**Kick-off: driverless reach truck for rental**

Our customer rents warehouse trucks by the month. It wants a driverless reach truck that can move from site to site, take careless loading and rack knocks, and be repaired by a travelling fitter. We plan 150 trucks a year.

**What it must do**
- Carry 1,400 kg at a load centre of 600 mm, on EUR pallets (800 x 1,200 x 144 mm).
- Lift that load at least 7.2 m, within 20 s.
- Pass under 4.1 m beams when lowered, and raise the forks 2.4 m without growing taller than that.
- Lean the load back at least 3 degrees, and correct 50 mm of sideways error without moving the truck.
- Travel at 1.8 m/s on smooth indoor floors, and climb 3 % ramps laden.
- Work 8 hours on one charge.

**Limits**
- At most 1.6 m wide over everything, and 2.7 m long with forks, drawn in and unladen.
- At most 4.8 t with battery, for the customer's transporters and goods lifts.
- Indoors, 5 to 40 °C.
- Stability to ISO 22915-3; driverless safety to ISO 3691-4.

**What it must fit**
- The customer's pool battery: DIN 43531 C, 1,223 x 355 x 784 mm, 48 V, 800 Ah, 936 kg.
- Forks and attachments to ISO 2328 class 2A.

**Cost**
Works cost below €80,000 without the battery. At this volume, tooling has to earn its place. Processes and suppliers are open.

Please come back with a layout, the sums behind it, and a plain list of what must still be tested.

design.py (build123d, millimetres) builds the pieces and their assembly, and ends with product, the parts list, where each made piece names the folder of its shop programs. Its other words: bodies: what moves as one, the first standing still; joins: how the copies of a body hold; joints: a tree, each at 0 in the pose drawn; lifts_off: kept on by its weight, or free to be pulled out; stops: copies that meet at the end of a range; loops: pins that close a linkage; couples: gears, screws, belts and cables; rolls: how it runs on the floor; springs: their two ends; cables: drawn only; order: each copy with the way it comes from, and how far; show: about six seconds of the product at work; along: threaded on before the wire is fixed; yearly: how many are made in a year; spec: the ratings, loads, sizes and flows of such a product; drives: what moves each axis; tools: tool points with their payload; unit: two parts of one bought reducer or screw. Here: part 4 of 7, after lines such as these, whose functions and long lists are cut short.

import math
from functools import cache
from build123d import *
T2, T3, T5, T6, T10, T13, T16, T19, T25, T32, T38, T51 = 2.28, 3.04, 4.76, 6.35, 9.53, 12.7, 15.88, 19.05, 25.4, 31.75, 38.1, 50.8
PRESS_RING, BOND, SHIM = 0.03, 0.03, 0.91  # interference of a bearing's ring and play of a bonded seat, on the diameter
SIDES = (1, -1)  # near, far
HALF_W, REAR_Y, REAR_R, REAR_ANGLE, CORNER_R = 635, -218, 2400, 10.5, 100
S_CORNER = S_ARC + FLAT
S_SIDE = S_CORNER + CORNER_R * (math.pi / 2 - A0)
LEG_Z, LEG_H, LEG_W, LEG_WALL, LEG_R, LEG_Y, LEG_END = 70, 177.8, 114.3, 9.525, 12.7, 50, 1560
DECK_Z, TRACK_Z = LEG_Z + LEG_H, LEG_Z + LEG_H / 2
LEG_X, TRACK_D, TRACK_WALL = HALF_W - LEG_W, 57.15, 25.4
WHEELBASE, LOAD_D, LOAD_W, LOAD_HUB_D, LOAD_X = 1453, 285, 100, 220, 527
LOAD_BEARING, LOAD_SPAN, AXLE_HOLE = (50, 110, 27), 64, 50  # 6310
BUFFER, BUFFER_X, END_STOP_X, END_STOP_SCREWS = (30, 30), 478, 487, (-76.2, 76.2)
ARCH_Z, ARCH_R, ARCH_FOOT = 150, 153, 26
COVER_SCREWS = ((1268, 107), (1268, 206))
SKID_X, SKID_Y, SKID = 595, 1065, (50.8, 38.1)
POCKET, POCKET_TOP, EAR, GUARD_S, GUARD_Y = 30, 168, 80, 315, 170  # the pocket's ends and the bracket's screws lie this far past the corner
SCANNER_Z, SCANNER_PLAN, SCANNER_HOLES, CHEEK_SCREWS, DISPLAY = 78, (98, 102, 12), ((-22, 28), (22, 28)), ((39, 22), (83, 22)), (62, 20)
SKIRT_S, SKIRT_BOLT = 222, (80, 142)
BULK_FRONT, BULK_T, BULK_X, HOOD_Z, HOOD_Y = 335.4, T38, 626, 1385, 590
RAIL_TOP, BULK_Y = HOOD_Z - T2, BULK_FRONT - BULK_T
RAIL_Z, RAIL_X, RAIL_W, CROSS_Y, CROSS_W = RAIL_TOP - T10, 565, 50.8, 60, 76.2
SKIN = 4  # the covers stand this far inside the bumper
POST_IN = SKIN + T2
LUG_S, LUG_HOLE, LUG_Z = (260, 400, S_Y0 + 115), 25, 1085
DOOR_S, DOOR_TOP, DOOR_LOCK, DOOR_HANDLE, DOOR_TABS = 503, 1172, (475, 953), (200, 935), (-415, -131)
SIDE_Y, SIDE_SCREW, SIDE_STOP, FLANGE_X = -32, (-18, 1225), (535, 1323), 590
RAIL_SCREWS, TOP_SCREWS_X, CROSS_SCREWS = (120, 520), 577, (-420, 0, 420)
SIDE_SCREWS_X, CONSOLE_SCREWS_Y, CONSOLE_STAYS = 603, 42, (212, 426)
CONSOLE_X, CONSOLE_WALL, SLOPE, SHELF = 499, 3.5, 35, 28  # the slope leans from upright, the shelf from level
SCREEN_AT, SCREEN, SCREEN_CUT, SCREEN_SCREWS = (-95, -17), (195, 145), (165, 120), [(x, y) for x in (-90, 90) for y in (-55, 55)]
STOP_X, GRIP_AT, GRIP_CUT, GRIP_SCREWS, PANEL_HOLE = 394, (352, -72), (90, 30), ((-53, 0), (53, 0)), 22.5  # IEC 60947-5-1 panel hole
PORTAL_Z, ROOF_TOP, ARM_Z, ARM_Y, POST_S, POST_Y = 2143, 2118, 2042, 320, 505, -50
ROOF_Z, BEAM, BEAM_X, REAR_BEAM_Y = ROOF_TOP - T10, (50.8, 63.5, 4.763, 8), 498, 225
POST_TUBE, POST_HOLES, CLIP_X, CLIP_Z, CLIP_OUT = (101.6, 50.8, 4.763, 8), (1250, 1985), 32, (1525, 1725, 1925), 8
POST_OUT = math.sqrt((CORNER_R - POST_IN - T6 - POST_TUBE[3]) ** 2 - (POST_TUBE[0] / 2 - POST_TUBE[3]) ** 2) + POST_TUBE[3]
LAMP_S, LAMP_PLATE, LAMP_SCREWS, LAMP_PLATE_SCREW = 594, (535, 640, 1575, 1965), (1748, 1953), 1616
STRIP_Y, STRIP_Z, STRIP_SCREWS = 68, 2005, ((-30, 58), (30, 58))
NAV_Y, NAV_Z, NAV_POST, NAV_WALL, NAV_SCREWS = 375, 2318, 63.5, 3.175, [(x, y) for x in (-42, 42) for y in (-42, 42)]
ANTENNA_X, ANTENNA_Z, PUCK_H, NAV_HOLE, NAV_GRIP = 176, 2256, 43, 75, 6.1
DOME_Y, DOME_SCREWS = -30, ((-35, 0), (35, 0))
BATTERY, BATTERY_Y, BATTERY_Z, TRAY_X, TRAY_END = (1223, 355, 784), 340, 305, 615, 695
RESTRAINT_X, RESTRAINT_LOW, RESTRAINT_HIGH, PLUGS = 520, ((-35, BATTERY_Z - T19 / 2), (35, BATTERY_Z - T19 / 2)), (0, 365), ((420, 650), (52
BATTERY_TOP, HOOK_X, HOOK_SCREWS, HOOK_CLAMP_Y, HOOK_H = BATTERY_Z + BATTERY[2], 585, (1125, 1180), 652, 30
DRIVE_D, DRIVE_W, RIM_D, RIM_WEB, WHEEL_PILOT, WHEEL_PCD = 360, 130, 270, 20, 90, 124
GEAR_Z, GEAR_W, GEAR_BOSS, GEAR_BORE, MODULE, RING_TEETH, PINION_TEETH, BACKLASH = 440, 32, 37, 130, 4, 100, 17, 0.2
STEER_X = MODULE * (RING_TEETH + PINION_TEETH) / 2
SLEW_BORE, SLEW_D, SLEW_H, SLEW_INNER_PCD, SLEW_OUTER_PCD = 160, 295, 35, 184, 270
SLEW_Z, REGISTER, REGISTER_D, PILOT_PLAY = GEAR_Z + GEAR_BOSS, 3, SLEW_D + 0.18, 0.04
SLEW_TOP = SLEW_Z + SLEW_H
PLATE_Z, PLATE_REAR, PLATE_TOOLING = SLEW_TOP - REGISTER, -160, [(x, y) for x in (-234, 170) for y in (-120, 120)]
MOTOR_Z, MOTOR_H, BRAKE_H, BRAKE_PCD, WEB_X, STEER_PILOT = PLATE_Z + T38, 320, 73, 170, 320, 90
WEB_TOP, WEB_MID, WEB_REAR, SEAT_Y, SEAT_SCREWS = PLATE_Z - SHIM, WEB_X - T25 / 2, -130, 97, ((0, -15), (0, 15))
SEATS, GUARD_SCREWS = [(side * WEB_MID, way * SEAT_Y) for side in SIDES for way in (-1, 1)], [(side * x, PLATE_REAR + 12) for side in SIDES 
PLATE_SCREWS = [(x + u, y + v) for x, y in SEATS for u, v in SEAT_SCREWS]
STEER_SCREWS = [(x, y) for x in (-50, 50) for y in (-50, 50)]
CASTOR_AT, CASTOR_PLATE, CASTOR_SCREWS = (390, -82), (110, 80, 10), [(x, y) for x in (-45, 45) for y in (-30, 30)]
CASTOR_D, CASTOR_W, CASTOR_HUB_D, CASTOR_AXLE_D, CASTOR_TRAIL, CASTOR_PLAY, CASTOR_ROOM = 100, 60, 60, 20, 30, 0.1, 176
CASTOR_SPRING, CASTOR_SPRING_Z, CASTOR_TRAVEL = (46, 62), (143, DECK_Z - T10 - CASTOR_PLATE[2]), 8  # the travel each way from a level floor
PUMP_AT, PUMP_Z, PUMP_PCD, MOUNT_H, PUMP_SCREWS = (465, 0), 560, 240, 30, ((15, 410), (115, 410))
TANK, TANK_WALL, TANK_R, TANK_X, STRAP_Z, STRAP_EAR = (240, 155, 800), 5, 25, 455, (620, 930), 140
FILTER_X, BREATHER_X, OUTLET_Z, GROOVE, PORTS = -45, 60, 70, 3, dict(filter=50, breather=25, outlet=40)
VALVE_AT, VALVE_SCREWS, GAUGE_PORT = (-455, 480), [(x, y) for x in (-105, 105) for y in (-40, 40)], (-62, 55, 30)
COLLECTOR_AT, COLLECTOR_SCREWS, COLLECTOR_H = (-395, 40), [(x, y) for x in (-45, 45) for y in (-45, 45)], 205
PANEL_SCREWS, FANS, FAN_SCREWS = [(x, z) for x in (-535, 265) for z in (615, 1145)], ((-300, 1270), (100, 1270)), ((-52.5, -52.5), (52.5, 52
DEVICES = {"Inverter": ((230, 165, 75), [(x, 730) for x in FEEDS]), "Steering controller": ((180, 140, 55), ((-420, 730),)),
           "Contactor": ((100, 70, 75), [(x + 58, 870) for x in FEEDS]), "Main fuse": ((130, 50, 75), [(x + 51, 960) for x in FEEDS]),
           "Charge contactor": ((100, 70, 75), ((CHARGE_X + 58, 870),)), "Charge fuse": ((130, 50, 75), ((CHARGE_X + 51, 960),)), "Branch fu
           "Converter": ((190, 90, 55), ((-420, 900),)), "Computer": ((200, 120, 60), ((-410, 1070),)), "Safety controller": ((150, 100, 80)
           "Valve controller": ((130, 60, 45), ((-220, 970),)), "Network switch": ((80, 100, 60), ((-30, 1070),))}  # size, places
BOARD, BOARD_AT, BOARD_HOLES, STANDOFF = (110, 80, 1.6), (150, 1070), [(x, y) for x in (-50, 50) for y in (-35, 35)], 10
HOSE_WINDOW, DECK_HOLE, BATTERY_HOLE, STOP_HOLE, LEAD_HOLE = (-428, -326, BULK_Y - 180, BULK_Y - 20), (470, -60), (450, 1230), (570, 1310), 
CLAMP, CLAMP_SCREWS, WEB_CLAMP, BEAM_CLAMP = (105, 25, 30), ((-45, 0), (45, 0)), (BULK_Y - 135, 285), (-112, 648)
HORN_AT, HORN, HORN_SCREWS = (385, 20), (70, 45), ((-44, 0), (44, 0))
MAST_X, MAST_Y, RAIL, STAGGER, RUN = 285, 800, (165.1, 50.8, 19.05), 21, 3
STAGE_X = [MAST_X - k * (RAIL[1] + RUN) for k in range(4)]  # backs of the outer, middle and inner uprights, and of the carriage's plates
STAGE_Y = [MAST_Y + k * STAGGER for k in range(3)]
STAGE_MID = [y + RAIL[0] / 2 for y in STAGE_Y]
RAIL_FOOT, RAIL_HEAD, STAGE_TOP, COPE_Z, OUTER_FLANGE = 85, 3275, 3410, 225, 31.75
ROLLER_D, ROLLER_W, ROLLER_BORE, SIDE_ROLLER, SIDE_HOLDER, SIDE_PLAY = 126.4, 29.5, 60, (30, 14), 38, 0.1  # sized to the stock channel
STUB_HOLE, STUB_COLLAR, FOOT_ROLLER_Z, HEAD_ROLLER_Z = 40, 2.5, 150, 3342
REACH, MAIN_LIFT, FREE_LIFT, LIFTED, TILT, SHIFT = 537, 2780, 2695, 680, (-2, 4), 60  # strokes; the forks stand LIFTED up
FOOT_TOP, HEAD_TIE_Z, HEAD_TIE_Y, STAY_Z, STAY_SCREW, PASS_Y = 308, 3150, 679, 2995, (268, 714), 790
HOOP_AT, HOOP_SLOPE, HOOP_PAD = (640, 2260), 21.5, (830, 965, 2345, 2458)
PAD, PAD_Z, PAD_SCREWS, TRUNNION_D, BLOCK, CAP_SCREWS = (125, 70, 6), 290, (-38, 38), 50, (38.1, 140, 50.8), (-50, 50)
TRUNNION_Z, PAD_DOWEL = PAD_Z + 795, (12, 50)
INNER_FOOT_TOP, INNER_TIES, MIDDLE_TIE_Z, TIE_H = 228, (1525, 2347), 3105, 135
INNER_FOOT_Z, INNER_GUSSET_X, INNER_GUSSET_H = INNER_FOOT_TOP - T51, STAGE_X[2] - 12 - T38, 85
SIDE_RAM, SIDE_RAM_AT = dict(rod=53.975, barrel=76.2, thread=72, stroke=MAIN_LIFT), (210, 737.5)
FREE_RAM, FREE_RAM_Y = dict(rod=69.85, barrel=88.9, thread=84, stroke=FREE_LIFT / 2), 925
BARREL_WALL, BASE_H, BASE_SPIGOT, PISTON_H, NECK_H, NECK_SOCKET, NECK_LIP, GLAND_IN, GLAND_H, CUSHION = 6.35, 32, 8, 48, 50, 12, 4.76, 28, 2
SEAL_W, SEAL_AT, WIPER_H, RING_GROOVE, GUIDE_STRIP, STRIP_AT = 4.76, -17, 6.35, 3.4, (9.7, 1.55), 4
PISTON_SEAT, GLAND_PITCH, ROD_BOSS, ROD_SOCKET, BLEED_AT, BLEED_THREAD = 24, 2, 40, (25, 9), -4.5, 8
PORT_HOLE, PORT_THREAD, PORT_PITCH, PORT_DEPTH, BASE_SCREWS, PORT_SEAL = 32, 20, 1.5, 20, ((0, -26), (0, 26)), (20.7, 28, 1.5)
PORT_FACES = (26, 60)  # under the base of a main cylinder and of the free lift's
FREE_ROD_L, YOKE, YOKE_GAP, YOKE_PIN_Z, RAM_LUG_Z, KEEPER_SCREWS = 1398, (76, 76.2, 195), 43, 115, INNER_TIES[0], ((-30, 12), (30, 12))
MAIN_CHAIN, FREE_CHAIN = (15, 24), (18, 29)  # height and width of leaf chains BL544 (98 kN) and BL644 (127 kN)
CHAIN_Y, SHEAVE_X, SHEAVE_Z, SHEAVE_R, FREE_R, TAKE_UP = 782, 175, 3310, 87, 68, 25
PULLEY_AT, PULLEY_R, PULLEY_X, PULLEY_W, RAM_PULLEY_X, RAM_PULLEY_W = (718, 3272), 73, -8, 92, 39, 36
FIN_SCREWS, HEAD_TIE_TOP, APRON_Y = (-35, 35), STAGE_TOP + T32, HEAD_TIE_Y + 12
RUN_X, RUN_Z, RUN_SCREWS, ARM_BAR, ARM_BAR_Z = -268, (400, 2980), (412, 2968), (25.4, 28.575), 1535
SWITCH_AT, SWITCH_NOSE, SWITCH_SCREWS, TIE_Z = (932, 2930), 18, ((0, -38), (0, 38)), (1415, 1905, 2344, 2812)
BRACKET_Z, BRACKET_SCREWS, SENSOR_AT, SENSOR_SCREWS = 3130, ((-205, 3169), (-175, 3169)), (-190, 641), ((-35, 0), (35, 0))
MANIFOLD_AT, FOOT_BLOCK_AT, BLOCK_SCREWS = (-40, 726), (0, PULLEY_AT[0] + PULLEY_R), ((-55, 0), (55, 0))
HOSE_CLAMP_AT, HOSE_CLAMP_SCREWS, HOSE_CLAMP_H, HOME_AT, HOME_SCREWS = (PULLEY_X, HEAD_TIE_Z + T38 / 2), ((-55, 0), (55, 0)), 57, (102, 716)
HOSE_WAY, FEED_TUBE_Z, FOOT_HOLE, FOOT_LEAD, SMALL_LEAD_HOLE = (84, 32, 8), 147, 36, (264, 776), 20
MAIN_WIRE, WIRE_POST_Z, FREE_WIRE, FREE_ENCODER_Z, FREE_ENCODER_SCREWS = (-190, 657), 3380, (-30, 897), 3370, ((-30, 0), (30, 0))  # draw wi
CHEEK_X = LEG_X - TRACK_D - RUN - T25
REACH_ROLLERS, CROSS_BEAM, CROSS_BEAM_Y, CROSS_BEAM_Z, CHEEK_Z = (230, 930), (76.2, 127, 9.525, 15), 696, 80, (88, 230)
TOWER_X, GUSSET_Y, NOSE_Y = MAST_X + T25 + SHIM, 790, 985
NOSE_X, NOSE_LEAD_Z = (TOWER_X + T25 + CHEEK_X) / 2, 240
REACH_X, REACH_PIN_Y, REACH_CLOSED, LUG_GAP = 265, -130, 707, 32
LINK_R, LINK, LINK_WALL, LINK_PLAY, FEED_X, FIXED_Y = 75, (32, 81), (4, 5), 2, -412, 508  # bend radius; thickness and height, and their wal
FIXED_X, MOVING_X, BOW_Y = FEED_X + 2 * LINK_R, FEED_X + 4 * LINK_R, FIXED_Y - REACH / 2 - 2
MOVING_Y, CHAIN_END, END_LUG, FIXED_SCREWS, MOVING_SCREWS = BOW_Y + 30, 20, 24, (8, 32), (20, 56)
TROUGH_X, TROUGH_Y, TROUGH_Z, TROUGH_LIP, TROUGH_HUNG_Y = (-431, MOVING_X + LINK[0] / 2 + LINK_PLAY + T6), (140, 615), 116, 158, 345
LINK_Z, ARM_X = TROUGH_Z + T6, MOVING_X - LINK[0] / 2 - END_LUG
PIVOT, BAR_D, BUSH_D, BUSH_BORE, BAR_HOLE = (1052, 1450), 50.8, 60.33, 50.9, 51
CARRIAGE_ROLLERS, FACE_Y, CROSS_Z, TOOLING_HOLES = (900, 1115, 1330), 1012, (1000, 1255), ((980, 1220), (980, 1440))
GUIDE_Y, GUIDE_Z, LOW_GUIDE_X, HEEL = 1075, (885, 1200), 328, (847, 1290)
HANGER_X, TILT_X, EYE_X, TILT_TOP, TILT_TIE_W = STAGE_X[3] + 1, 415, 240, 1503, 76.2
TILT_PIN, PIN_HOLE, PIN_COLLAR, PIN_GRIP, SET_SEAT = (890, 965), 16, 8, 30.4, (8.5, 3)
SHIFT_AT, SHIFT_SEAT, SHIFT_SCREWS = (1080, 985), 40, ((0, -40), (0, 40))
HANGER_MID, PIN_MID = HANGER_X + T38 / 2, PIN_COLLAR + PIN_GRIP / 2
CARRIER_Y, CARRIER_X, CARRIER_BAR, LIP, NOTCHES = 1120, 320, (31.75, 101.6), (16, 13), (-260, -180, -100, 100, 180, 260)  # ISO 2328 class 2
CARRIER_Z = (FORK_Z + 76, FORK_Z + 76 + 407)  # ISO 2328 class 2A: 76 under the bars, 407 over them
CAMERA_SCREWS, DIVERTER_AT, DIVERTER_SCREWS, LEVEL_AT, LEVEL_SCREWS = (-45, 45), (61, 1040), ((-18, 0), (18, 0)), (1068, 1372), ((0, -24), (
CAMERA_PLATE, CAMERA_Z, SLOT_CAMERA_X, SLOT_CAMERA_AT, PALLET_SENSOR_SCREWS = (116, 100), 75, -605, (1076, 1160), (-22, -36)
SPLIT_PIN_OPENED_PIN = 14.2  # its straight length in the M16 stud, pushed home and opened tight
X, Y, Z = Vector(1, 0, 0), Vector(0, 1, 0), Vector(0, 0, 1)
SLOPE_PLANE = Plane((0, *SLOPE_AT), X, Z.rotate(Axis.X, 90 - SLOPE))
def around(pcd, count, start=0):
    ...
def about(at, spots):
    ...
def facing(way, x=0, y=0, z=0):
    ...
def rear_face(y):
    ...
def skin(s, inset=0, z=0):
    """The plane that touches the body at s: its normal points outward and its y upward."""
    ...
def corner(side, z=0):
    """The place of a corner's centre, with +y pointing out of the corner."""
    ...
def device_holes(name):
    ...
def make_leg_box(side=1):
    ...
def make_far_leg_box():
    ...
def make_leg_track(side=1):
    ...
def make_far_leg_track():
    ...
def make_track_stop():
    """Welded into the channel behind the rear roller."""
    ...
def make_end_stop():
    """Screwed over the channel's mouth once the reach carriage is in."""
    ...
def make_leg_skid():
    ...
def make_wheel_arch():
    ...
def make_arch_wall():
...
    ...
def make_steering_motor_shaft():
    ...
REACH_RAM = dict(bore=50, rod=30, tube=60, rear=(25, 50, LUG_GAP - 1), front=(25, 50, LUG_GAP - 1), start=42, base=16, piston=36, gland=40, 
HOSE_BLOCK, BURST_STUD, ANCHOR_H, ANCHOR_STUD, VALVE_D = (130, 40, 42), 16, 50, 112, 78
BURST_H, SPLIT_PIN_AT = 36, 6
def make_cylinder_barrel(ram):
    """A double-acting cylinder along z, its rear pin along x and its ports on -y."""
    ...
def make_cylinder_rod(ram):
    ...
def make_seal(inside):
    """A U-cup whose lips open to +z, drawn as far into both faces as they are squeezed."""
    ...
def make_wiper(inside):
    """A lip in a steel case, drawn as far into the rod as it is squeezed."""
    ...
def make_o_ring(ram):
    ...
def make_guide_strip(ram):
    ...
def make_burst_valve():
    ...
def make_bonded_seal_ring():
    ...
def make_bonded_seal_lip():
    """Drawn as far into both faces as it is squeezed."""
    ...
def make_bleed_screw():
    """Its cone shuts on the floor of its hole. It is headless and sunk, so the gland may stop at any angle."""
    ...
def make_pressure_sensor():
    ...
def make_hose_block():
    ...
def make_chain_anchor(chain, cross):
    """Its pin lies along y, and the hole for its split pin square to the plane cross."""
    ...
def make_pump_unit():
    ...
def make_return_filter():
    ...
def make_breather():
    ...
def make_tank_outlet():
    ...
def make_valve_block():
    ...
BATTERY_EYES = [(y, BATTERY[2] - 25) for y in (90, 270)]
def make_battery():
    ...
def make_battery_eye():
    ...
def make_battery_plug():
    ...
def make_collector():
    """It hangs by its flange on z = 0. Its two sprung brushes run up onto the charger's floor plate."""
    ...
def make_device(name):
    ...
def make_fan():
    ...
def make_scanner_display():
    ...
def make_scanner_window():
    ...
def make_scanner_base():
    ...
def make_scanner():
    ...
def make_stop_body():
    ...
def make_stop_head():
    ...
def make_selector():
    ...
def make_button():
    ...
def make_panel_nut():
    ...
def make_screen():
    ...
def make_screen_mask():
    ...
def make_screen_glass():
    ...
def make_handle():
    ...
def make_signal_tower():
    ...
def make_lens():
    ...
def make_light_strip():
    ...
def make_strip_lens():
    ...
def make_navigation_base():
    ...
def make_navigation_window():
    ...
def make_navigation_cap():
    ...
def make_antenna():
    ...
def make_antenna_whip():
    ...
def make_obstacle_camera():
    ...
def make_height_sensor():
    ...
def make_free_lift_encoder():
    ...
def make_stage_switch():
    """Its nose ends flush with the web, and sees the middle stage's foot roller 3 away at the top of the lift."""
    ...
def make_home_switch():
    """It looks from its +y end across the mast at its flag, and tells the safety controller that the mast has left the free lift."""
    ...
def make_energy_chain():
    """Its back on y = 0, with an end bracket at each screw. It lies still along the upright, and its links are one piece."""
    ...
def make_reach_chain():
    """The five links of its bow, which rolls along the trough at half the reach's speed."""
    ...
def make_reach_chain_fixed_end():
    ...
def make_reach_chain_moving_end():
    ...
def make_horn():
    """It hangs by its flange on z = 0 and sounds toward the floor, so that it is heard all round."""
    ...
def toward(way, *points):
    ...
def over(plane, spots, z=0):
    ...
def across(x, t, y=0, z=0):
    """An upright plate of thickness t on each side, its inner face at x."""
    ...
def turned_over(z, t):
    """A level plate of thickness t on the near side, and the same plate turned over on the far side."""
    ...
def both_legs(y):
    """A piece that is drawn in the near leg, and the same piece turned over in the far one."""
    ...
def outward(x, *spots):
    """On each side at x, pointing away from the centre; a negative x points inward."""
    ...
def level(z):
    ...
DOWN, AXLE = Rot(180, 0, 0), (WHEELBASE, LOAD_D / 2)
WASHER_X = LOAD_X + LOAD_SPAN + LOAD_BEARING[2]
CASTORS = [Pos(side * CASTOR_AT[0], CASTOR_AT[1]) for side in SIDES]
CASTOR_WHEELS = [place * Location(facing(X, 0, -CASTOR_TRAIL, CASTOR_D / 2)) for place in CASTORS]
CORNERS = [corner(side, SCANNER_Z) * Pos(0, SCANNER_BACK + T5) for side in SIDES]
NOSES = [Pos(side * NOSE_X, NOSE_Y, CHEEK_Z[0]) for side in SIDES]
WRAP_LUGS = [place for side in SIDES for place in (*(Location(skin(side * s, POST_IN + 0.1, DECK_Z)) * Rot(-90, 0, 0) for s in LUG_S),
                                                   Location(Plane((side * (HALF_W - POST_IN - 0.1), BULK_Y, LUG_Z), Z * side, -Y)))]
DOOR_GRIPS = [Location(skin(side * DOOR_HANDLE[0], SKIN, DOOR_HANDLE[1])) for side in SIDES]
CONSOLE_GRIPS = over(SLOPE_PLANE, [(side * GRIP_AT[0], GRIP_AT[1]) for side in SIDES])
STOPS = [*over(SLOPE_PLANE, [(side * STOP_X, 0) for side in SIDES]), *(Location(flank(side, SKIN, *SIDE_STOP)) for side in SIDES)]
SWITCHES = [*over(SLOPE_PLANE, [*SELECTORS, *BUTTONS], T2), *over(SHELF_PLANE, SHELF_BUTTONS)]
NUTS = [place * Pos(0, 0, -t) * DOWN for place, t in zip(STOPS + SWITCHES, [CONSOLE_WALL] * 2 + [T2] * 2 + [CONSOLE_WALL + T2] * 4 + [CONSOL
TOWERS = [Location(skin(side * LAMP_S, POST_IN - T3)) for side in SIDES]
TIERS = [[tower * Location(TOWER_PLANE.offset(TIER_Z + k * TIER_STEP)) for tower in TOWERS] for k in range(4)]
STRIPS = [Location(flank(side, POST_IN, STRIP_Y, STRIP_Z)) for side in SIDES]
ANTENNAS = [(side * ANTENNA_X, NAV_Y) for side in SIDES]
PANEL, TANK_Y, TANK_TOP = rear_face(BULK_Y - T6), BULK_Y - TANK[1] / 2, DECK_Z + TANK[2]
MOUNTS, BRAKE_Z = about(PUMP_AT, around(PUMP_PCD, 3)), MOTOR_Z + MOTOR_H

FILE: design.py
REACH_PLANE = Plane((REACH_X, REACH_PIN_Y, TRACK_Z), X, Y)
REACH_PINS = toward(-X, *((REACH_X + LUG_GAP / 2 + T13, y, TRACK_Z) for y in (REACH_PIN_Y, REACH_PIN_Y + REACH_CLOSED)))
STUBS = [*(place * Rot(0, 0, 90) for place in outward(CHEEK_X + T25, *((y, TRACK_Z) for y in REACH_ROLLERS))),  # reach carriage
         *outward(T19 - STAGE_X[0], (STAGE_MID[1], HEAD_ROLLER_Z)),  # outer stage
         *outward(STAGE_X[1], (STAGE_MID[0], FOOT_ROLLER_Z)), *outward(T19 - STAGE_X[1], (STAGE_MID[2], HEAD_ROLLER_Z)),  # middle stage
         *outward(STAGE_X[2], (STAGE_MID[1], FOOT_ROLLER_Z)),  # inner stage
         *outward(STAGE_X[3], *((STAGE_MID[2], z) for z in CARRIAGE_ROLLERS))]  # fork carriage
TRACK_STOP_Y = REACH_ROLLERS[0] - ROLLER_D / 2 - BUFFER[1]
BUFFERS = [place for way, y in ((Y, TRACK_STOP_Y), (-Y, LEG_END)) for place in toward(way, *((side * BUFFER_X, y, TRACK_Z) for side in SIDES))]
SADDLES = [Pos(side * (TOWER_X + BLOCK[0] / 2), STAGE_MID[0], TRUNNION_Z) for side in SIDES]
MAIN_RAMS = [Pos(side * SIDE_RAM_AT[0], SIDE_RAM_AT[1], FOOT_TOP) for side in SIDES]
CENTRE_RAM = Pos(0, FREE_RAM_Y, INNER_FOOT_TOP)
PISTON_Z = BASE_H + BASE_SPIGOT
PISTONS = [*(ram * Pos(0, 0, PISTON_Z) for ram in MAIN_RAMS), CENTRE_RAM * Pos(0, 0, PISTON_Z + LIFTED / 2)]
GLANDS = [*(ram * Pos(0, 0, neck_top(SIDE_RAM)) * DOWN for ram in MAIN_RAMS), CENTRE_RAM * Pos(0, 0, neck_top(FREE_RAM)) * Rot(0, 0, 45) * DOWN]
BLEEDS = [gland * Location(bleed_port(ram)) for gland, ram in zip(GLANDS, (SIDE_RAM, SIDE_RAM, FREE_RAM))]
PORT_SEATS = [ram * Pos(0, 0, -deep - PORT_SEAL[2]) for ram, deep in zip((*MAIN_RAMS, CENTRE_RAM), (PORT_FACES[0], *PORT_FACES))]
YOKE_Z = INNER_FOOT_TOP + PISTON_Z + LIFTED / 2 + PISTON_H + FREE_ROD_L
YOKE_AXIS, KEEPER_TOP = (FREE_RAM_Y, YOKE_Z + YOKE_PIN_Z), YOKE_Z + YOKE[2] + T10
SHEAVE_STUBS = over(rear_face(STAGE_Y[1] - T19), [(side * SHEAVE_X, SHEAVE_Z) for side in SIDES])
PULLEY_PIN = Location(facing(-X, PULLEY_X + PULLEY_W / 2 + 1 + T10, *PULLEY_AT))
ANCHORS = [*((side * (SHEAVE_X + SHEAVE_R), CHAIN_Y, HEAD_TIE_Z, T38, 0) for side in SIDES), *((side * (SHEAVE_X - SHEAVE_R), CHAIN_Y, INNER_FOOT_Z, T51, TAKE_UP) for side in SIDES),
           (0, FREE_RAM_Y - FREE_R, RAM_LUG_Z, T25, 0), (0, FREE_RAM_Y + FREE_R, CROSS_Z[0], T25, TAKE_UP)]  # x, y, the underside and thickness of the plate, and the thread left for setting the chain
SPLIT_PINS = [Pos(x, y, z + t + spare - ANCHOR_STUD + SPLIT_PIN_AT) * Rot(90, math.copysign(90, x), 0) * Pos(0, 0, SPLIT_PIN_OPENED_PIN / 2) for x, y, z, t, spare in ANCHORS]
BLOCKS = [Pos(*MANIFOLD_AT, FOOT_TOP - T25) * DOWN, Pos(*FOOT_BLOCK_AT, INNER_FOOT_TOP)]
HOME_PLANE = Plane((*HOME_AT, HEAD_TIE_Z + T38), Y, Z)
COLLECTOR_PLANE, HORN_PLANE = (Plane((*at, DECK_Z - T10), X, -Z) for at in (COLLECTOR_AT, HORN_AT))
GAUGE = Location(rear_face(BULK_Y)) * Pos(*VALVE_AT) * Location(facing(Y, *GAUGE_PORT))
SWITCH_PLANE, LEVEL_PLANE = Plane((MAST_X, *SWITCH_AT), Y, X), Plane((HANGER_X + T38, *LEVEL_AT), Y, X)
PLATE_X, TILT_RAM_X = STAGE_X[3] - T25, STAGE_X[3] - T25 - PIN_MID
TILT_WAY = Vector(0, GUIDE_Y - TILT_PIN[0], GUIDE_Z[0] - TILT_PIN[1]).normalized()
TILT_PLANES = [Plane((side * TILT_RAM_X, *TILT_PIN), X, TILT_WAY) for side in SIDES]
SHIFT_PLANE, PALLET_SENSOR = Plane((0, *SHIFT_AT), Y, X), Plane((CARRIER_X, CARRIER_Y + CARRIER_BAR[0] / 2, CARRIER_Z[0] + 4), -Z, X)
CYLINDER_PINS, FORK_STOP = outward(-PLATE_X, TILT_PIN), (CARRIER_Y + CARRIER_BAR[0] / 2, CARRIER_Z[1] - CARRIER_BAR[1] / 2)
BAR_PLANES = [Plane((0, *at), Y, X) for at in BARS]
SET_SCREW_Y = BAR_D / 2 - SET_SEAT[1] - 0.5 + 16  # its tip lies in the cone of the seat
CLAMPS = [Plane((-WEB_X, *WEB_CLAMP), Y, -X), Plane((*BEAM_CLAMP, CROSS_BEAM_Z + CROSS_BEAM[1]))]
FREE_ENCODER = Plane((FREE_WIRE[0], STAGE_Y[2], FREE_ENCODER_Z), X, Y)
POST_GROMMETS = [corner(side, z) * Location(facing(Y, y=POST_OUT - POST_TUBE[1])) for side in SIDES for z in POST_HOLES]
CLIP_PLANE = Plane(corner(-1) * Pos(CLIP_X) * Location(rear_face(POST_OUT - POST_TUBE[1])))
HANDLE_SEATS = list(zip(DOOR_GRIPS + CONSOLE_GRIPS, [T2 + 0.65] * 2 + [CONSOLE_WALL] * 2))  # the door curves away behind its handles
DOOR_LOCKS = [Location(skin(side * DOOR_LOCK[0], SKIN, DOOR_LOCK[1])) for side in SIDES]
DIVERTERS = [(side * DIVERTER_AT[0], DIVERTER_AT[1]) for side in SIDES]
CAMERA_SEAT = Pos(0, CARRIER_Y, CARRIER_Z[0] + CARRIER_BAR[1] - 22)
CAMERAS = [CAMERA_SEAT * Location(Plane((0, 0, CAMERA_Z), -X, Y)), Location(Plane((SLOT_CAMERA_X, *SLOT_CAMERA_AT), Z, Y))]

if __name__ == "__main__":
    assembly = Compound(children=[
        Pos(LEG_X + LEG_W / 2, LEG_Y, TRACK_Z) * make_leg_box(),  # Leg box-1
        Pos(-LEG_X - LEG_W / 2, LEG_Y, TRACK_Z) * make_far_leg_box(),  # Far leg box-1
        Location(Plane((LEG_X, LEG_Y, TRACK_Z), -Z, Y)) * make_leg_track(),  # Leg track-1
        Location(Plane((-LEG_X, LEG_Y, TRACK_Z), Z, Y)) * make_far_leg_track(),  # Far leg track-1
        *[place * make_track_stop() for place in both_legs(TRACK_STOP_Y)],  # Track stop
        *[place * make_end_stop() for place in both_legs(LEG_END + T13)],  # End stop
        *[place * make_buffer() for place in BUFFERS],  # Reach buffer
        *[place * make_fastener("End stop screw") for place in toward(Y, *((side * END_STOP_X, LEG_END + T13, TRACK_Z + z) for side in SIDES for z in END_STOP_SCREWS))],  # End stop screw
        *[Location(Plane((side * SKID_X, SKID_Y, LEG_Z - SKID[1] / 2), X, Y)) * make_leg_skid() for side in SIDES],  # Leg skid
        *[place * make_wheel_arch() for place in across(LEG_X, LEG_W, WHEELBASE, ARCH_Z)],  # Wheel arch
        *[place * make_arch_wall() for place in across(LEG_X - T10, T10)],  # Arch wall

        *[place * make_arch_cheek() for place in across(LEG_X - T10 - T38, T38)],  # Arch cheek
        *[place * make_stub_axle() for place in outward(LEG_X, AXLE)],  # Stub axle
        Pos() * make_bumper(),  # Bumper-1
        Pos(0, 0, DECK_Z - T10) * make_deck(),  # Deck-1
        *[place * make_upper_guard() for place in turned_over(POCKET_TOP, T10)],  # Upper guard
        *[place * make_lower_guard() for place in turned_over(LEG_Z - T10, T10)],  # Lower guard
        Pos(0, BULK_FRONT) * make_bulkhead(),  # Bulkhead-1
        *[place * make_drive_web() for place in across(WEB_X - T25, T25)],  # Drive web
        Pos(0, 0, PLATE_Z) * make_drive_plate(),  # Drive plate-1
        Pos(0, 0, PLATE_Z - T32) * make_gear_guard(),  # Gear guard-1
        *[place * make_seat_shim() for place in over(level(WEB_TOP), SEATS)],  # Seat shim
        *[place * make_fastener("Drive plate screw") for place in over(level(MOTOR_Z), PLATE_SCREWS)],  # Drive plate screw
        *[place * make_fastener("Gear guard screw") for place in over(level(MOTOR_Z), GUARD_SCREWS)],  # Gear guard screw
        Pos() * make_chain_trough(),  # Chain trough-1
        Pos(FIXED_X - LINK[0] / 2 - LINK_PLAY - T6) * make_chain_guide(),  # Chain guide-1
        Pos(FIXED_X + LINK_R, BOW_Y, LINK_Z) * make_reach_chain(),  # Reach chain-1
        Pos(FIXED_X, FIXED_Y, LINK_Z) * make_reach_chain_fixed_end(),  # Reach chain fixed end-1
        *[Pos(FIXED_X + (LINK[0] + END_LUG) / 2, FIXED_Y + y, TROUGH_Z) * DOWN * make_fastener("Fixed end screw") for y in FIXED_SCREWS],  # Fixed end screw
        Location(HORN_PLANE) * make_horn(),  # Horn-1
        *[place * make_fastener("Horn screw") for place in over(HORN_PLANE, HORN_SCREWS, 4)],  # Horn screw
        *[Pos(REACH_X) * place * make_reach_lug() for place in across(LUG_GAP / 2, T13, REACH_PIN_Y, TRACK_Z)],  # Reach lug
        Pos(0, 0, BATTERY_Z - T19) * make_tray_floor(),  # Tray floor-1
        *[place * make_tray_side() for place in across(TRAY_X, T13)],  # Tray side
        *[place * make_tray_wedge() for place in across(TRAY_X + T13, T6)],  # Tray wedge
        *[place * make_hood_rail() for place in turned_over(RAIL_Z, T10)],  # Hood rail
        Pos(0, 0, RAIL_Z) * make_cross_rail(),  # Cross rail-1
        *[place * make_console_stay() for x in CONSOLE_STAYS for place in across(x, T6)],  # Console stay
        Pos() * make_post(),  # Post-1
        Pos() * make_far_post(),  # Far post-1
        *[corner(side, DECK_Z) * Pos(0, POST_OUT - POST_TUBE[1] / 2) * make_post_tube() for side in SIDES],  # Post tube
        Pos(0, 0, ROOF_Z) * make_roof(),  # Roof-1
        Pos(0, skin(POST_S, POST_IN + T6).origin.Y + BEAM[0] / 2, ROOF_Z - BEAM[1] / 2) * make_front_beam(),  # Front beam-1
        Pos(0, REAR_BEAM_Y, ROOF_Z - BEAM[1] / 2) * make_rear_beam(),  # Rear beam-1
        Pos(0, NAV_Y, ROOF_TOP) * make_navigation_post(),  # Navigation post-1
        Pos(0, NAV_Y, ANTENNA_Z - T6) * make_antenna_bar(),  # Antenna bar-1
        Pos(0, NAV_Y, NAV_Z - T6) * make_navigation_plate(),  # Navigation plate-1

        *[place * make_load_hub() for place in outward(LOAD_X, AXLE)],  # Load hub
        *[place * make_tyre(LOAD_HUB_D, LOAD_D, LOAD_W) for place in outward(LOAD_X + LOAD_W / 2, AXLE)],  # Load tyre
        *[place * make_bearing_ring(LOAD_BEARING, False) for x in (0, LOAD_SPAN) for place in outward(LOAD_X + x, AXLE)],  # Wheel bearing inner ring
        *[place * make_bearing_ring(LOAD_BEARING, True) for x in (0, LOAD_SPAN) for place in outward(LOAD_X + x, AXLE)],  # Wheel bearing outer ring
        *[place * make_bearing_spacer() for place in outward(LOAD_X + LOAD_BEARING[2], AXLE)],  # Bearing spacer
        *[place * make_end_washer() for place in (*outward(WASHER_X, AXLE), *outward(TILT_X, PIVOT), *outward(CARRIER_X, FORK_STOP))],  # End washer
        *[place * make_fastener("Axle screw with thread lock") for place in outward(WASHER_X + T6, AXLE)],  # Axle screw with thread lock
        *[place * make_wheel_cover() for place in across(HALF_W, T10)],  # Wheel cover
        *[place * make_fastener("Wheel cover screw") for place in outward(HALF_W + T10, *COVER_SCREWS)],  # Wheel cover screw
        *[place * make_castor_housing() for place in CASTORS],  # Castor housing
        *[place * make_castor_plunger() for place in CASTORS],  # Castor plunger
        *[place * make_castor_spring() for place in CASTORS],  # Castor spring
        *[place * make_castor_fork() for place in CASTORS],  # Castor fork
        *[place * make_castor_hub() for place in CASTOR_WHEELS],  # Castor hub
        *[place * make_tyre(CASTOR_HUB_D, CASTOR_D, CASTOR_W) for place in CASTOR_WHEELS],  # Castor tyre
        *[place * hole * DOWN * make_fastener("Castor screw") for place in CASTORS for hole in over(level(CASTOR_SPRING_Z[1]), CASTOR_SCREWS)],  # Castor screw

        Pos() * make_gearbox_case(),  # Gearbox case-1
        Location(WHEEL_PLANE) * make_gearbox_output(),  # Gearbox output-1
        Pos(LAY_X) * make_gearbox_layshaft(),  # Gearbox layshaft-1
        Pos() * make_gearbox_input(),  # Gearbox input-1
        Location(WHEEL_PLANE) * make_drive_rim(),  # Drive rim-1
        Location(WHEEL_PLANE) * make_tyre(RIM_D, DRIVE_D, DRIVE_W),  # Drive tyre-1
        *[place * DOWN * make_fastener("Wheel bolt") for place in over(WHEEL_PLANE, around(WHEEL_PCD, 5, 90), -RIM_WEB)],  # Wheel bolt
        Pos(0, 0, GEAR_Z) * make_ring_gear(),  # Ring gear-1
        Pos(0, 0, SLEW_Z) * make_slewing_inner_ring(),  # Slewing inner ring-1
        Pos(0, 0, SLEW_Z) * make_slewing_outer_ring(),  # Slewing outer ring-1
        *[place * make_fastener("Gearbox screw") for place in over(level(SLEW_TOP - 13), around(SLEW_INNER_PCD, 6, 30))],  # Gearbox screw
        *[place * make_fastener("Slewing ring screw") for place in over(level(MOTOR_Z), around(SLEW_OUTER_PCD, 6))],  # Slewing ring screw
        Pos(0, 0, MOTOR_Z) * make_traction_stator(),  # Traction stator-1
        Pos(0, 0, MOTOR_Z) * make_traction_rotor(),  # Traction rotor-1
        *[place * make_fastener("Traction motor screw") for place in over(level(MOTOR_Z + 18), MOTOR_EARS)],  # Traction motor screw
        Pos(0, 0, BRAKE_Z) * make_brake_body(),  # Brake body-1
        Pos(0, 0, BRAKE_Z) * make_brake_disc(),  # Brake disc-1
        *[place * make_fastener("Brake screw") for place in over(level(BRAKE_Z + BRAKE_H), BRAKE_SCREWS)],  # Brake screw
        Pos(0, 0, BRAKE_Z + BRAKE_H) * make_motor_encoder(),  # Motor encoder-1
        *[place * make_fastener("Encoder screw") for place in over(level(BRAKE_Z + BRAKE_H + 4), ENCODER_SCREWS)],  # Encoder screw
        Pos(STEER_X, 0, MOTOR_Z) * make_steering_motor_case(),  # Steering motor case-1
        Pos(STEER_X, 0, MOTOR_Z) * make_steering_motor_shaft(),  # Steering motor shaft-1
        Pos(STEER_X, 0, GEAR_Z - 2) * make_steering_pinion(),  # Steering pinion-1
        Pos(STEER_X, 0, GEAR_Z - 6) * make_pinion_washer(),  # Pinion washer-1
        Pos(STEER_X, 0, GEAR_Z - 6) * DOWN * make_fastener("Pinion screw with thread lock"),  # Pinion screw with thread lock-1
        *[place * make_fastener("Steering motor screw") for place in over(level(MOTOR_Z + 14), about((STEER_X, 0), STEER_SCREWS))],  # Steering motor screw

        Pos() * make_pump_bracket(),  # Pump bracket-1
        *[place * make_fastener("Pump bracket screw") for place in over(Plane.YZ, PUMP_SCREWS, WEB_X + T10)],  # Pump bracket screw
        *[place * make_rubber_mount() for place in over(level(PUMP_Z), MOUNTS)],  # Pump mount
        Pos(*PUMP_AT, PUMP_Z + MOUNT_H) * make_pump_unit(),  # Pump unit-1
        *[place * make_fastener("Pump mount nut") for place in (*(p * DOWN for p in over(level(PUMP_Z - T10), MOUNTS)), *over(level(PUMP_Z + MOUNT_H + 12), MOUNTS))],  # Pump mount nut
        Pos(TANK_X, TANK_Y, DECK_Z + TANK[2] / 2) * make_tank(),  # Tank-1
        Pos(TANK_X + FILTER_X, TANK_Y, TANK_TOP) * make_return_filter(),  # Return filter-1
        Pos(TANK_X + BREATHER_X, TANK_Y, TANK_TOP) * make_breather(),  # Breather-1
        Location(facing(-Y, PUMP_AT[0], BULK_Y - TANK[1], DECK_Z + OUTLET_Z)) * make_tank_outlet(),  # Tank outlet-1
        *[Pos(TANK_X, BULK_Y, z) * make_tank_strap() for z in STRAP_Z],  # Tank strap
        *[place * make_fastener("Strap screw") for place in over(rear_face(BULK_Y - T2), [(TANK_X + side * STRAP_EAR, z) for z in STRAP_Z for side in SIDES])],  # Strap screw
        *[place * make_valve_block() for place in over(rear_face(BULK_Y), [VALVE_AT])],  # Valve block
        *[place * make_fastener("Valve block screw") for place in over(rear_face(BULK_Y - VALVE_D), about(VALVE_AT, VALVE_SCREWS))],  # Valve block screw
        GAUGE * make_pressure_sensor(),  # Pressure sensor-1

        Pos(0, BULK_Y) * make_electronics_plate(),  # Electronics plate-1
        *[place * make_fastener("Electronics plate screw") for place in over(PANEL, PANEL_SCREWS)],  # Electronics plate screw
        *[place * make_device("Inverter") for place in over(PANEL, DEVICES["Inverter"][1])],  # Inverter
        *[place * make_device("Steering controller") for place in over(PANEL, DEVICES["Steering controller"][1])],  # Steering controller
        *[place * make_device("Contactor") for place in over(PANEL, DEVICES["Contactor"][1])],  # Contactor
        *[place * make_device("Main fuse") for place in over(PANEL, DEVICES["Main fuse"][1])],  # Main fuse
        *[place * make_device("Charge contactor") for place in over(PANEL, DEVICES["Charge contactor"][1])],  # Charge contactor
        *[place * make_device("Charge fuse") for place in over(PANEL, DEVICES["Charge fuse"][1])],  # Charge fuse
        *[place * make_device("Valve controller") for place in over(PANEL, DEVICES["Valve controller"][1])],  # Valve controller
        *[place * make_device("Converter") for place in over(PANEL, DEVICES["Converter"][1])],  # Converter
        *[place * make_device("Computer") for place in over(PANEL, DEVICES["Computer"][1])],  # Computer
        *[place * make_device("Safety controller") for place in over(PANEL, DEVICES["Safety controller"][1])],  # Safety controller
        *[place * make_device("Network switch") for place in over(PANEL, DEVICES["Network switch"][1])],  # Network switch
        *[place * make_device("Branch fuses") for place in over(PANEL, DEVICES["Branch fuses"][1])],  # Branch fuses
        *[place * make_fastener("Device screw") for name, (_, places) in DEVICES.items() for at in places for place in over(PANEL, about(at, device_holes(name)), 6)],  # Device screw
        *[place * make_standoff() for place in over(PANEL, about(BOARD_AT, BOARD_HOLES))],  # Standoff
        *[place * make_distribution_board() for place in over(PANEL, [BOARD_AT], STANDOFF)],  # Distribution board
        *[place * make_fastener("Board screw") for place in over(PANEL, about(BOARD_AT, BOARD_HOLES), STANDOFF + BOARD[2])],  # Board screw
        *[place * make_fan() for place in over(rear_face(BULK_Y), FANS)],  # Fan
        *[place * make_fastener("Fan screw") for fan in FANS for place in over(rear_face(BULK_Y - 38), about(fan, FAN_SCREWS))],  # Fan screw
        *[place * make_grommet(2 * LEAD_HOLE, BULK_T) for place in over(rear_face(BULK_FRONT), [BATTERY_HOLE])],  # Battery lead grommet
        *[place * make_grommet(LEAD_HOLE, BULK_T) for place in over(rear_face(BULK_FRONT), [(side * STOP_HOLE[0], STOP_HOLE[1]) for side in SIDES])],  # Bulkhead grommet
        *[Pos(*at) * make_grommet(LEAD_HOLE, T10) for at in (*((side * DECK_HOLE[0], DECK_HOLE[1], DECK_Z - T10) for side in SIDES), (0, NAV_Y, ROOF_Z))],  # Plate grommet
        *[place * make_grommet(LEAD_HOLE, POST_TUBE[2]) for place in POST_GROMMETS],  # Post grommet
        *[place * make_grommet(SMALL_LEAD_HOLE, T19) for place in over(rear_face(GUSSET_Y), [(side * NOSE_X, NOSE_LEAD_Z) for side in SIDES])],  # Gusset grommet
        *[Pos(side * FOOT_LEAD[0], FOOT_LEAD[1], FOOT_TOP - T25) * make_grommet(SMALL_LEAD_HOLE, T25) for side in SIDES],  # Foot grommet
        Pos(0, 0, DECK_Z - T10) * make_edge_trim(),  # Edge trim-1
        *[Location(plane) * make_cable_clamp() for plane in CLAMPS],  # Cable clamp
        *[place * make_fastener("Clamp screw") for plane in CLAMPS for place in over(plane, CLAMP_SCREWS, CLAMP[2])],  # Clamp screw
        Pos(0, BATTERY_Y, BATTERY_Z) * make_battery(),  # Battery-1
        *[place * make_battery_eye() for place in outward(BATTERY[0] / 2, *about((BATTERY_Y, BATTERY_Z), BATTERY_EYES))],  # Battery eye
        *[place * make_battery_plug() for place in over(level(BATTERY_TOP), PLUGS)],  # Battery plug
        *[Pos(side * RESTRAINT_X, TRAY_END + T6) * make_battery_restraint() for side in SIDES],  # Battery restraint
        *[place * make_fastener("Restraint screw") for side in SIDES for place in toward(Y, *((side * RESTRAINT_X + x, TRAY_END + T6, z) for x, z in (*RESTRAINT_LOW, RESTRAINT_HIGH)))],  # Restraint screw
        *[place * make_battery_hook() for place in across(HOOK_X, T19)],  # Battery hook
        *[place * make_fastener("Battery hook screw") for place in over(rear_face(BULK_Y), [(side * (HOOK_X + T19 / 2), z) for side in SIDES for z in HOOK_SCREWS])],  # Battery hook screw
        *[Pos(side * (HOOK_X + T19 / 2), HOOK_CLAMP_Y, BATTERY_TOP + 35) * make_fastener("Battery clamp screw") for side in SIDES],  # Battery clamp screw
        Location(COLLECTOR_PLANE) * make_collector(),  # Charging collector-1
        *[place * make_fastener("Collector screw") for place in over(COLLECTOR_PLANE, COLLECTOR_SCREWS, 10)],  # Collector screw

        Pos() * make_skirt(),  # Skirt-1
        *[Location(skin(side * SKIRT_BOLT[0], 0, SKIRT_BOLT[1])) * make_fastener("Skirt screw") for side in SIDES],  # Skirt screw
        *[corner(side, SCANNER_Z) * make_scanner_bracket() for side in SIDES],  # Scanner bracket
        *[Location(skin(side * s, -T5, SCANNER_Z + 40)) * make_fastener("Scanner bracket screw") for side in SIDES for s in (S_CORNER - EAR, S_SIDE + EAR)],  # Scanner bracket screw
        *[place * make_scanner() for place in CORNERS + NOSES],  # Safety scanner
        *[place * make_scanner_base() for place in CORNERS + NOSES],  # Scanner base
        *[place * make_scanner_window() for place in CORNERS + NOSES],  # Scanner window
        *[place * make_scanner_display() for place in CORNERS + NOSES],  # Scanner display
        *[place * cheek * make_scanner_cheek() for place in CORNERS for cheek in across(SCANNER_PLAN[0] / 2, T3)],  # Scanner cheek
        *[place * hole * make_fastener("Scanner cheek screw") for place in CORNERS for hole in outward(SCANNER_PLAN[0] / 2 + T3, *CHEEK_SCREWS)],  # Scanner cheek screw
        *[place * hole * make_fastener("Scanner screw") for place in CORNERS for hole in over(Plane.XZ, SCANNER_HOLES, T5)],  # Scanner screw
        *[place * hole * make_fastener("Nose scanner screw") for place in NOSES for hole in over(Plane.XZ, SCANNER_HOLES, T10)],  # Nose scanner screw
        Pos() * make_wrap(),  # Wrap-1
        Pos() * make_far_wrap(),  # Far wrap-1
        *[place * make_wrap_lug() for place in WRAP_LUGS],  # Wrap lug
        *[place * Pos(0, LUG_HOLE, T5) * make_fastener("Wrap screw") for place in WRAP_LUGS],  # Wrap screw
        Pos() * make_door(),  # Door-1
        *[Location(skin(s, SKIN, 488)) * make_door_tab() for s in DOOR_TABS],  # Door tab
        *[place * Pos(0, 0, 1.6) * make_fastener("Door screw") for place in DOOR_LOCKS],  # Door screw
        *[place * make_handle() for place in DOOR_GRIPS + CONSOLE_GRIPS],  # Handle
        *[place * Pos(*hole, 2.5) * make_fastener("Handle screw") for place, _ in HANDLE_SEATS for hole in GRIP_SCREWS],  # Handle screw
        *[place * Pos(*hole, -t) * DOWN * make_fastener("Handle nut") for place, t in HANDLE_SEATS for hole in GRIP_SCREWS],  # Handle nut
        Pos() * make_side_cover(),  # Side cover-1
        Pos() * make_far_side_cover(),  # Far side cover-1
        *[place * make_fastener("Side cover screw") for place in (*outward(HALF_W - SKIN, SIDE_SCREW), *over(level(HOOD_Z), [(side * SIDE_SCREWS_X, y) for side in SIDES for y in RAIL_SCREWS]))],  # Side cover screw
        Pos() * make_top_cover(),  # Top cover-1
        *[Pos(side * TOP_SCREWS_X, y, HOOD_Z) * make_fastener("Top cover screw") for side in SIDES for y in RAIL_SCREWS],  # Top cover screw
        Pos() * make_console(),  # Console-1
        *[place * make_large_washer() for place in (*(Pos(x, CONSOLE_SCREWS_Y, RAIL_TOP + CONSOLE_WALL) for x in CROSS_SCREWS), *DOOR_LOCKS)],  # Large washer
        *[Pos(x, CONSOLE_SCREWS_Y, RAIL_TOP + CONSOLE_WALL + 1.6) * make_fastener("Console screw") for x in CROSS_SCREWS],  # Console screw
        Location(SLOPE_PLANE) * make_switch_plate(),  # Switch plate-1
        *[place * make_screen() for place in over(SLOPE_PLANE, [SCREEN_AT])],  # Screen
        *[place * make_screen_mask() for place in over(SLOPE_PLANE, [SCREEN_AT])],  # Screen mask
        *[place * make_screen_glass() for place in over(SLOPE_PLANE, [SCREEN_AT])],  # Screen glass
        *[place * DOWN * make_fastener("Screen screw") for place in over(SLOPE_PLANE, about(SCREEN_AT, SCREEN_SCREWS), -CONSOLE_WALL)],  # Screen screw
        *[place * make_stop_body() for place in STOPS],  # Emergency stop body
        *[place * make_stop_head() for place in STOPS],  # Emergency stop button
        *[place * make_selector() for place in SWITCHES[:2]],  # Selector
        SWITCHES[2] * make_button(),  # Start button-1
        *[place * make_button() for place in SWITCHES[3:]],  # Push button
        *[place * make_panel_nut() for place in NUTS],  # Panel nut

        Pos() * make_lamp_plate(),  # Lamp plate-1
        Pos() * make_far_lamp_plate(),  # Far lamp plate-1
        *[place * Pos(0, LAMP_PLATE_SCREW) * make_fastener("Lamp plate screw") for place in TOWERS],  # Lamp plate screw
        *[place * make_signal_tower() for place in TOWERS],  # Signal tower
        *[place * make_lens() for place in TIERS[0]],  # Red lens
        *[place * make_lens() for place in TIERS[1] + TIERS[2]],  # White lens
        *[place * make_lens() for place in TIERS[3]],  # Blue lens
        *[place * Pos(0, z, 5) * make_fastener("Signal tower screw") for place in TOWERS for z in LAMP_SCREWS],  # Signal tower screw
        *[place * make_light_strip() for place in STRIPS],  # Light strip
        *[place * make_strip_lens() for place in STRIPS],  # Green lens
        *[place * Pos(*hole, 3) * make_fastener("Light strip screw") for place in STRIPS for hole in STRIP_SCREWS],  # Light strip screw

        *[place * make_grommet(SMALL_LEAD_HOLE, NAV_GRIP) for place in outward(NAV_POST / 2 - NAV_GRIP, (NAV_Y, ROOF_TOP + NAV_HOLE))],  # Antenna lead grommet
        Pos(0, NAV_Y, NAV_Z) * make_navigation_base(),  # Navigation laser-1
        Pos(0, NAV_Y, NAV_Z) * make_navigation_window(),  # Navigation laser window-1
        Pos(0, NAV_Y, NAV_Z) * make_navigation_cap(),  # Navigation laser cap-1
        *[place * DOWN * make_fastener("Navigation laser screw") for place in over(level(NAV_Z - T6), about((0, NAV_Y), NAV_SCREWS))],  # Navigation laser screw
        *[place * make_antenna() for place in over(level(ANTENNA_Z), ANTENNAS)],  # Antenna
        Pos(*ANTENNAS[0], ANTENNA_Z + PUCK_H) * make_antenna_whip(),  # Antenna whip-1
        *[place * DOWN * make_fastener("Antenna nut") for place in over(level(ANTENNA_Z - T6), ANTENNAS)],  # Antenna nut
        Pos(0, DOME_Y, ROOF_Z) * DOWN * make_obstacle_camera(),  # Obstacle camera-1
        *[place * make_fastener("Obstacle camera screw") for place in over(level(ROOF_TOP), about((0, DOME_Y), DOME_SCREWS))],  # Obstacle camera screw
        *[place * make_cable_clip() for place in over(CLIP_PLANE, [(0, z) for z in CLIP_Z])],  # Cable clip

        *[place * make_carriage_cheek() for place in across(CHEEK_X, T25)],  # Carriage cheek
        Pos(0, CROSS_BEAM_Y - CROSS_BEAM[0] / 2, CROSS_BEAM_Z + CROSS_BEAM[1] / 2) * make_carriage_beam(),  # Carriage beam-1
        Pos(0, 0, CHEEK_Z[0] + 8) * make_carriage_floor(),  # Carriage floor-1
        *[place * make_carriage_tower() for place in across(TOWER_X, T25)],  # Carriage tower
        *[place * make_tower_gusset() for place in (Pos(0, GUSSET_Y), Pos(0, GUSSET_Y - T19) * Rot(0, 0, 180))],  # Tower gusset
        *[place * make_carriage_nose() for place in NOSES],  # Carriage nose
        *[Pos(REACH_X) * place * make_carriage_lug() for place in across(LUG_GAP / 2, T13, REACH_PIN_Y + REACH_CLOSED, TRACK_Z)],  # Carriage lug
        Pos(ARM_X - T10, 0, LINK_Z) * make_chain_arm(),  # Chain arm-1
        Pos(MOVING_X, MOVING_Y, LINK_Z) * make_reach_chain_moving_end(),  # Reach chain moving end-1
        *[place * make_fastener("Moving end screw") for place in toward(-X, *((ARM_X - T10, MOVING_Y + CHAIN_END / 2, LINK_Z + z) for z in MOVING_SCREWS))],  # Moving end screw
        *[place * make_mast_saddle() for place in SADDLES],  # Mast saddle
        *[place * DOWN * make_mast_cap() for place in SADDLES],  # Mast cap
        *[place * Pos(0, y, BLOCK[2]) * make_fastener("Cap screw") for place in SADDLES for y in CAP_SCREWS],  # Cap screw
        *[place * make_fastener("Foot pad screw") for place in outward(TOWER_X + T25, *((STAGE_MID[0] + y, PAD_Z) for y in PAD_SCREWS))],  # Foot pad screw
        *[place * make_dowel() for place in outward(TOWER_X + T25 - PAD_DOWEL[1], (STAGE_MID[0], PAD_Z))],  # Foot pad dowel
        *[place * make_roller_stub() for place in STUBS],  # Roller stub
        *[place * Pos(0, 0, STUB_COLLAR) * make_roller() for place in STUBS],  # Roller
        *[place * make_side_roller() for place in STUBS],  # Side roller
        Location(REACH_PLANE) * make_cylinder_barrel(REACH_RAM),  # Reach cylinder barrel-1
        Location(REACH_PLANE) * make_cylinder_rod(REACH_RAM),  # Reach cylinder rod-1
        *[place * make_reach_pin() for place in REACH_PINS],  # Reach pin
        *[pin * Pos(0, 0, grip + 0.05) * make_circlip(23.9, 1.2) for pins, grip in ((REACH_PINS, REACH_GRIP), (CYLINDER_PINS, PIN_COLLAR + PIN_GRIP)) for pin in pins],  # Pin circlip

        Pos(STAGE_X[0], STAGE_MID[0], RAIL_FOOT) * Rot(0, 0, 90) * make_outer_upright(),  # Outer upright-1
        Pos(-STAGE_X[0], STAGE_MID[0], RAIL_FOOT) * Rot(0, 0, -90) * make_far_outer_upright(),  # Far outer upright-1
        *[place * make_outer_head_plate() for place in across(STAGE_X[0] - T19, T19, STAGE_MID[0])],  # Outer head plate
        Pos(0, 0, FOOT_TOP - T25) * make_outer_foot(),  # Outer foot-1
        *[place * make_foot_gusset() for place in across(MAST_X - RAIL[1], T16)],  # Foot gusset
        Pos(0, 0, HEAD_TIE_Z) * make_outer_head_tie(),  # Outer head tie-1
        *[place * make_cylinder_stay() for place in turned_over(STAY_Z, T25)],  # Cylinder stay
        Pos(*STAY_SCREW, STAY_Z) * DOWN * make_fastener("Stay screw"),  # Stay screw-1
        *[place * make_stay_plate() for place in (Pos(0, HEAD_TIE_Y + T10), Pos(0, HEAD_TIE_Y) * Rot(0, 0, 180))],  # Stay plate
        *[place * make_hoop_pad() for place in across(MAST_X, T10)],  # Hoop pad
        Pos(0, *HOOP_AT) * Rot(HOOP_SLOPE, 0, 0) * make_mast_hoop(),  # Mast hoop-1
        *[place * make_foot_pad() for place in across(MAST_X, T25, STAGE_MID[0], PAD_Z)],  # Foot pad
        *[place * make_pad_shim() for place in across(MAST_X + T25, SHIM, STAGE_MID[0], PAD_Z)],  # Pad shim
        *[place * make_trunnion() for place in outward(MAST_X, (STAGE_MID[0], TRUNNION_Z))],  # Trunnion
        Location(Plane((-MAST_X, MAST_Y + 20, ARM_BAR_Z), Y, -X)) * make_cable_arm(),  # Cable arm-1
        Pos() * make_sensor_bracket(),  # Sensor bracket-1
        *[place * make_fastener("Sensor bracket screw") for place in over(rear_face(HEAD_TIE_Y - T5), BRACKET_SCREWS)],  # Sensor bracket screw
        Pos(*SENSOR_AT, BRACKET_Z) * DOWN * make_height_sensor(),  # Height sensor-1
        *[place * make_fastener("Height sensor screw") for place in over(level(BRACKET_Z + T5), about(SENSOR_AT, SENSOR_SCREWS))],  # Height sensor screw
        Location(FREE_ENCODER) * make_free_lift_encoder(),  # Free lift encoder-1
        *[place * make_fastener("Free lift encoder screw") for place in over(FREE_ENCODER, FREE_ENCODER_SCREWS, 70)],  # Free lift encoder screw
        *[place * make_wire_post() for place in (*over(rear_face(APRON_Y), [(MAIN_WIRE[0], WIRE_POST_Z)]), Pos(*FREE_WIRE, KEEPER_TOP))],  # Wire post
        Pos(RUN_X, MAST_Y) * make_energy_chain(),  # Energy chain-1
        *[place * make_fastener("Energy chain screw") for place in over(rear_face(MAST_Y - 3), [(RUN_X, z) for z in RUN_SCREWS])],  # Energy chain screw
        Location(SWITCH_PLANE) * make_stage_switch(),  # Stage switch-1
        Location(HOME_PLANE) * make_home_switch(),  # Home switch-1
        *[place * make_fastener("Stage switch screw") for place in (*over(SWITCH_PLANE, SWITCH_SCREWS, 22), *over(HOME_PLANE, HOME_SCREWS, 22))],  # Stage switch screw
        *[Pos(*SIDE_RAM_AT, z) * make_cable_tie() for z in TIE_Z],  # Cable tie

        *[place * make_main_base() for place in MAIN_RAMS],  # Main base
        *[place * Pos(0, 0, BASE_H) * make_main_barrel() for place in MAIN_RAMS],  # Main barrel
        *[place * Pos(0, 0, neck_top(SIDE_RAM) - NECK_H) * make_main_neck() for place in MAIN_RAMS],  # Main neck
        *[place * make_main_gland() for place in GLANDS[:2]],  # Main gland
        *[place * Pos(0, 0, SEAL_AT) * make_seal(SIDE_RAM["rod"]) for place in GLANDS[:2]],  # Main rod seal
        *[place * Pos(0, 0, WIPER_H - GLAND_H) * DOWN * make_wiper(SIDE_RAM["rod"]) for place in GLANDS[:2]],  # Main wiper
        *[place * Pos(0, 0, RING_GROOVE / 2) * make_o_ring(SIDE_RAM) for place in GLANDS[:2]],  # Main O-ring
        *[place * Pos(0, 0, STRIP_AT + 0.1) * make_guide_strip(SIDE_RAM) for place in PISTONS[:2]],  # Main guide strip
        *[place * make_main_piston() for place in PISTONS[:2]],  # Main piston
        *[place * Pos(0, 0, PISTON_H) * make_main_rod() for place in PISTONS[:2]],  # Main rod
        CENTRE_RAM * Rot(0, 0, 90) * make_free_lift_base(),  # Free lift base-1
        CENTRE_RAM * Pos(0, 0, BASE_H) * make_free_lift_barrel(),  # Free lift barrel-1
        CENTRE_RAM * Pos(0, 0, neck_top(FREE_RAM) - NECK_H) * make_free_lift_neck(),  # Free lift neck-1
        Pos(0, FREE_RAM_Y, RAM_LUG_Z) * make_barrel_lug(),  # Barrel lug-1
        GLANDS[2] * make_free_lift_gland(),  # Free lift gland-1
        GLANDS[2] * Pos(0, 0, SEAL_AT) * make_seal(FREE_RAM["rod"]),  # Free lift rod seal-1
        GLANDS[2] * Pos(0, 0, WIPER_H - GLAND_H) * DOWN * make_wiper(FREE_RAM["rod"]),  # Free lift wiper-1
        GLANDS[2] * Pos(0, 0, RING_GROOVE / 2) * make_o_ring(FREE_RAM),  # Free lift O-ring-1
        PISTONS[2] * Pos(0, 0, STRIP_AT + 0.1) * make_guide_strip(FREE_RAM),  # Free lift guide strip-1
        PISTONS[2] * make_free_lift_piston(),  # Free lift piston-1
        PISTONS[2] * Pos(0, 0, PISTON_H) * make_free_lift_rod(),  # Free lift rod-1
        *[place * Pos(0, 0, PISTON_SEAT) * DOWN * make_fastener("Piston screw with thread lock") for place in PISTONS],  # Piston screw with thread lock
        *[place * make_bleed_screw() for place in BLEEDS],  # Bleed screw
        *[place * make_bonded_seal_ring() for place in PORT_SEATS],  # Bonded seal ring
        *[place * make_bonded_seal_lip() for place in PORT_SEATS],  # Bonded seal lip
        *[place * make_burst_valve() for place in PORT_SEATS],  # Burst valve
        *[ram * Pos(*hole, -T25) * DOWN * make_fastener("Main base screw") for ram in MAIN_RAMS for hole in BASE_SCREWS],  # Main base screw
        *[CENTRE_RAM * Pos(*hole[::-1], -T51) * DOWN * make_fastener("Free lift base screw") for hole in BASE_SCREWS],  # Free lift base screw
        *[Pos(x, y, z + t + spare) * make_chain_anchor(MAIN_CHAIN, Plane.YZ) for x, y, z, t, spare in ANCHORS[:4]],  # Main anchor
        *[Pos(x, y, z + t + spare) * Rot(0, 0, 90) * make_chain_anchor(FREE_CHAIN, Plane.XZ) for x, y, z, t, spare in ANCHORS[4:]],  # Free lift anchor
        *[Pos(x, y, z) * DOWN * make_fastener("Anchor nut") for x, y, z, *_ in ANCHORS],  # Anchor nut
        *[Pos(x, y, z - HEXAGONS[16][2]) * DOWN * make_fastener("Anchor lock nut") for x, y, z, *_ in ANCHORS],  # Anchor lock nut
        *[place * make_split_pin_opened_pin() for place in SPLIT_PINS],  # Split pin
        *[Pos(x, y, z + t) * make_fastener("Anchor jam nut") for x, y, z, t, spare in ANCHORS if spare],  # Anchor jam nut
        *[place * make_hose_block() for place in BLOCKS],  # Hose block
        *[place * Pos(*hole, HOSE_BLOCK[2]) * make_fastener("Hose block screw") for place in BLOCKS for hole in BLOCK_SCREWS],  # Hose block screw
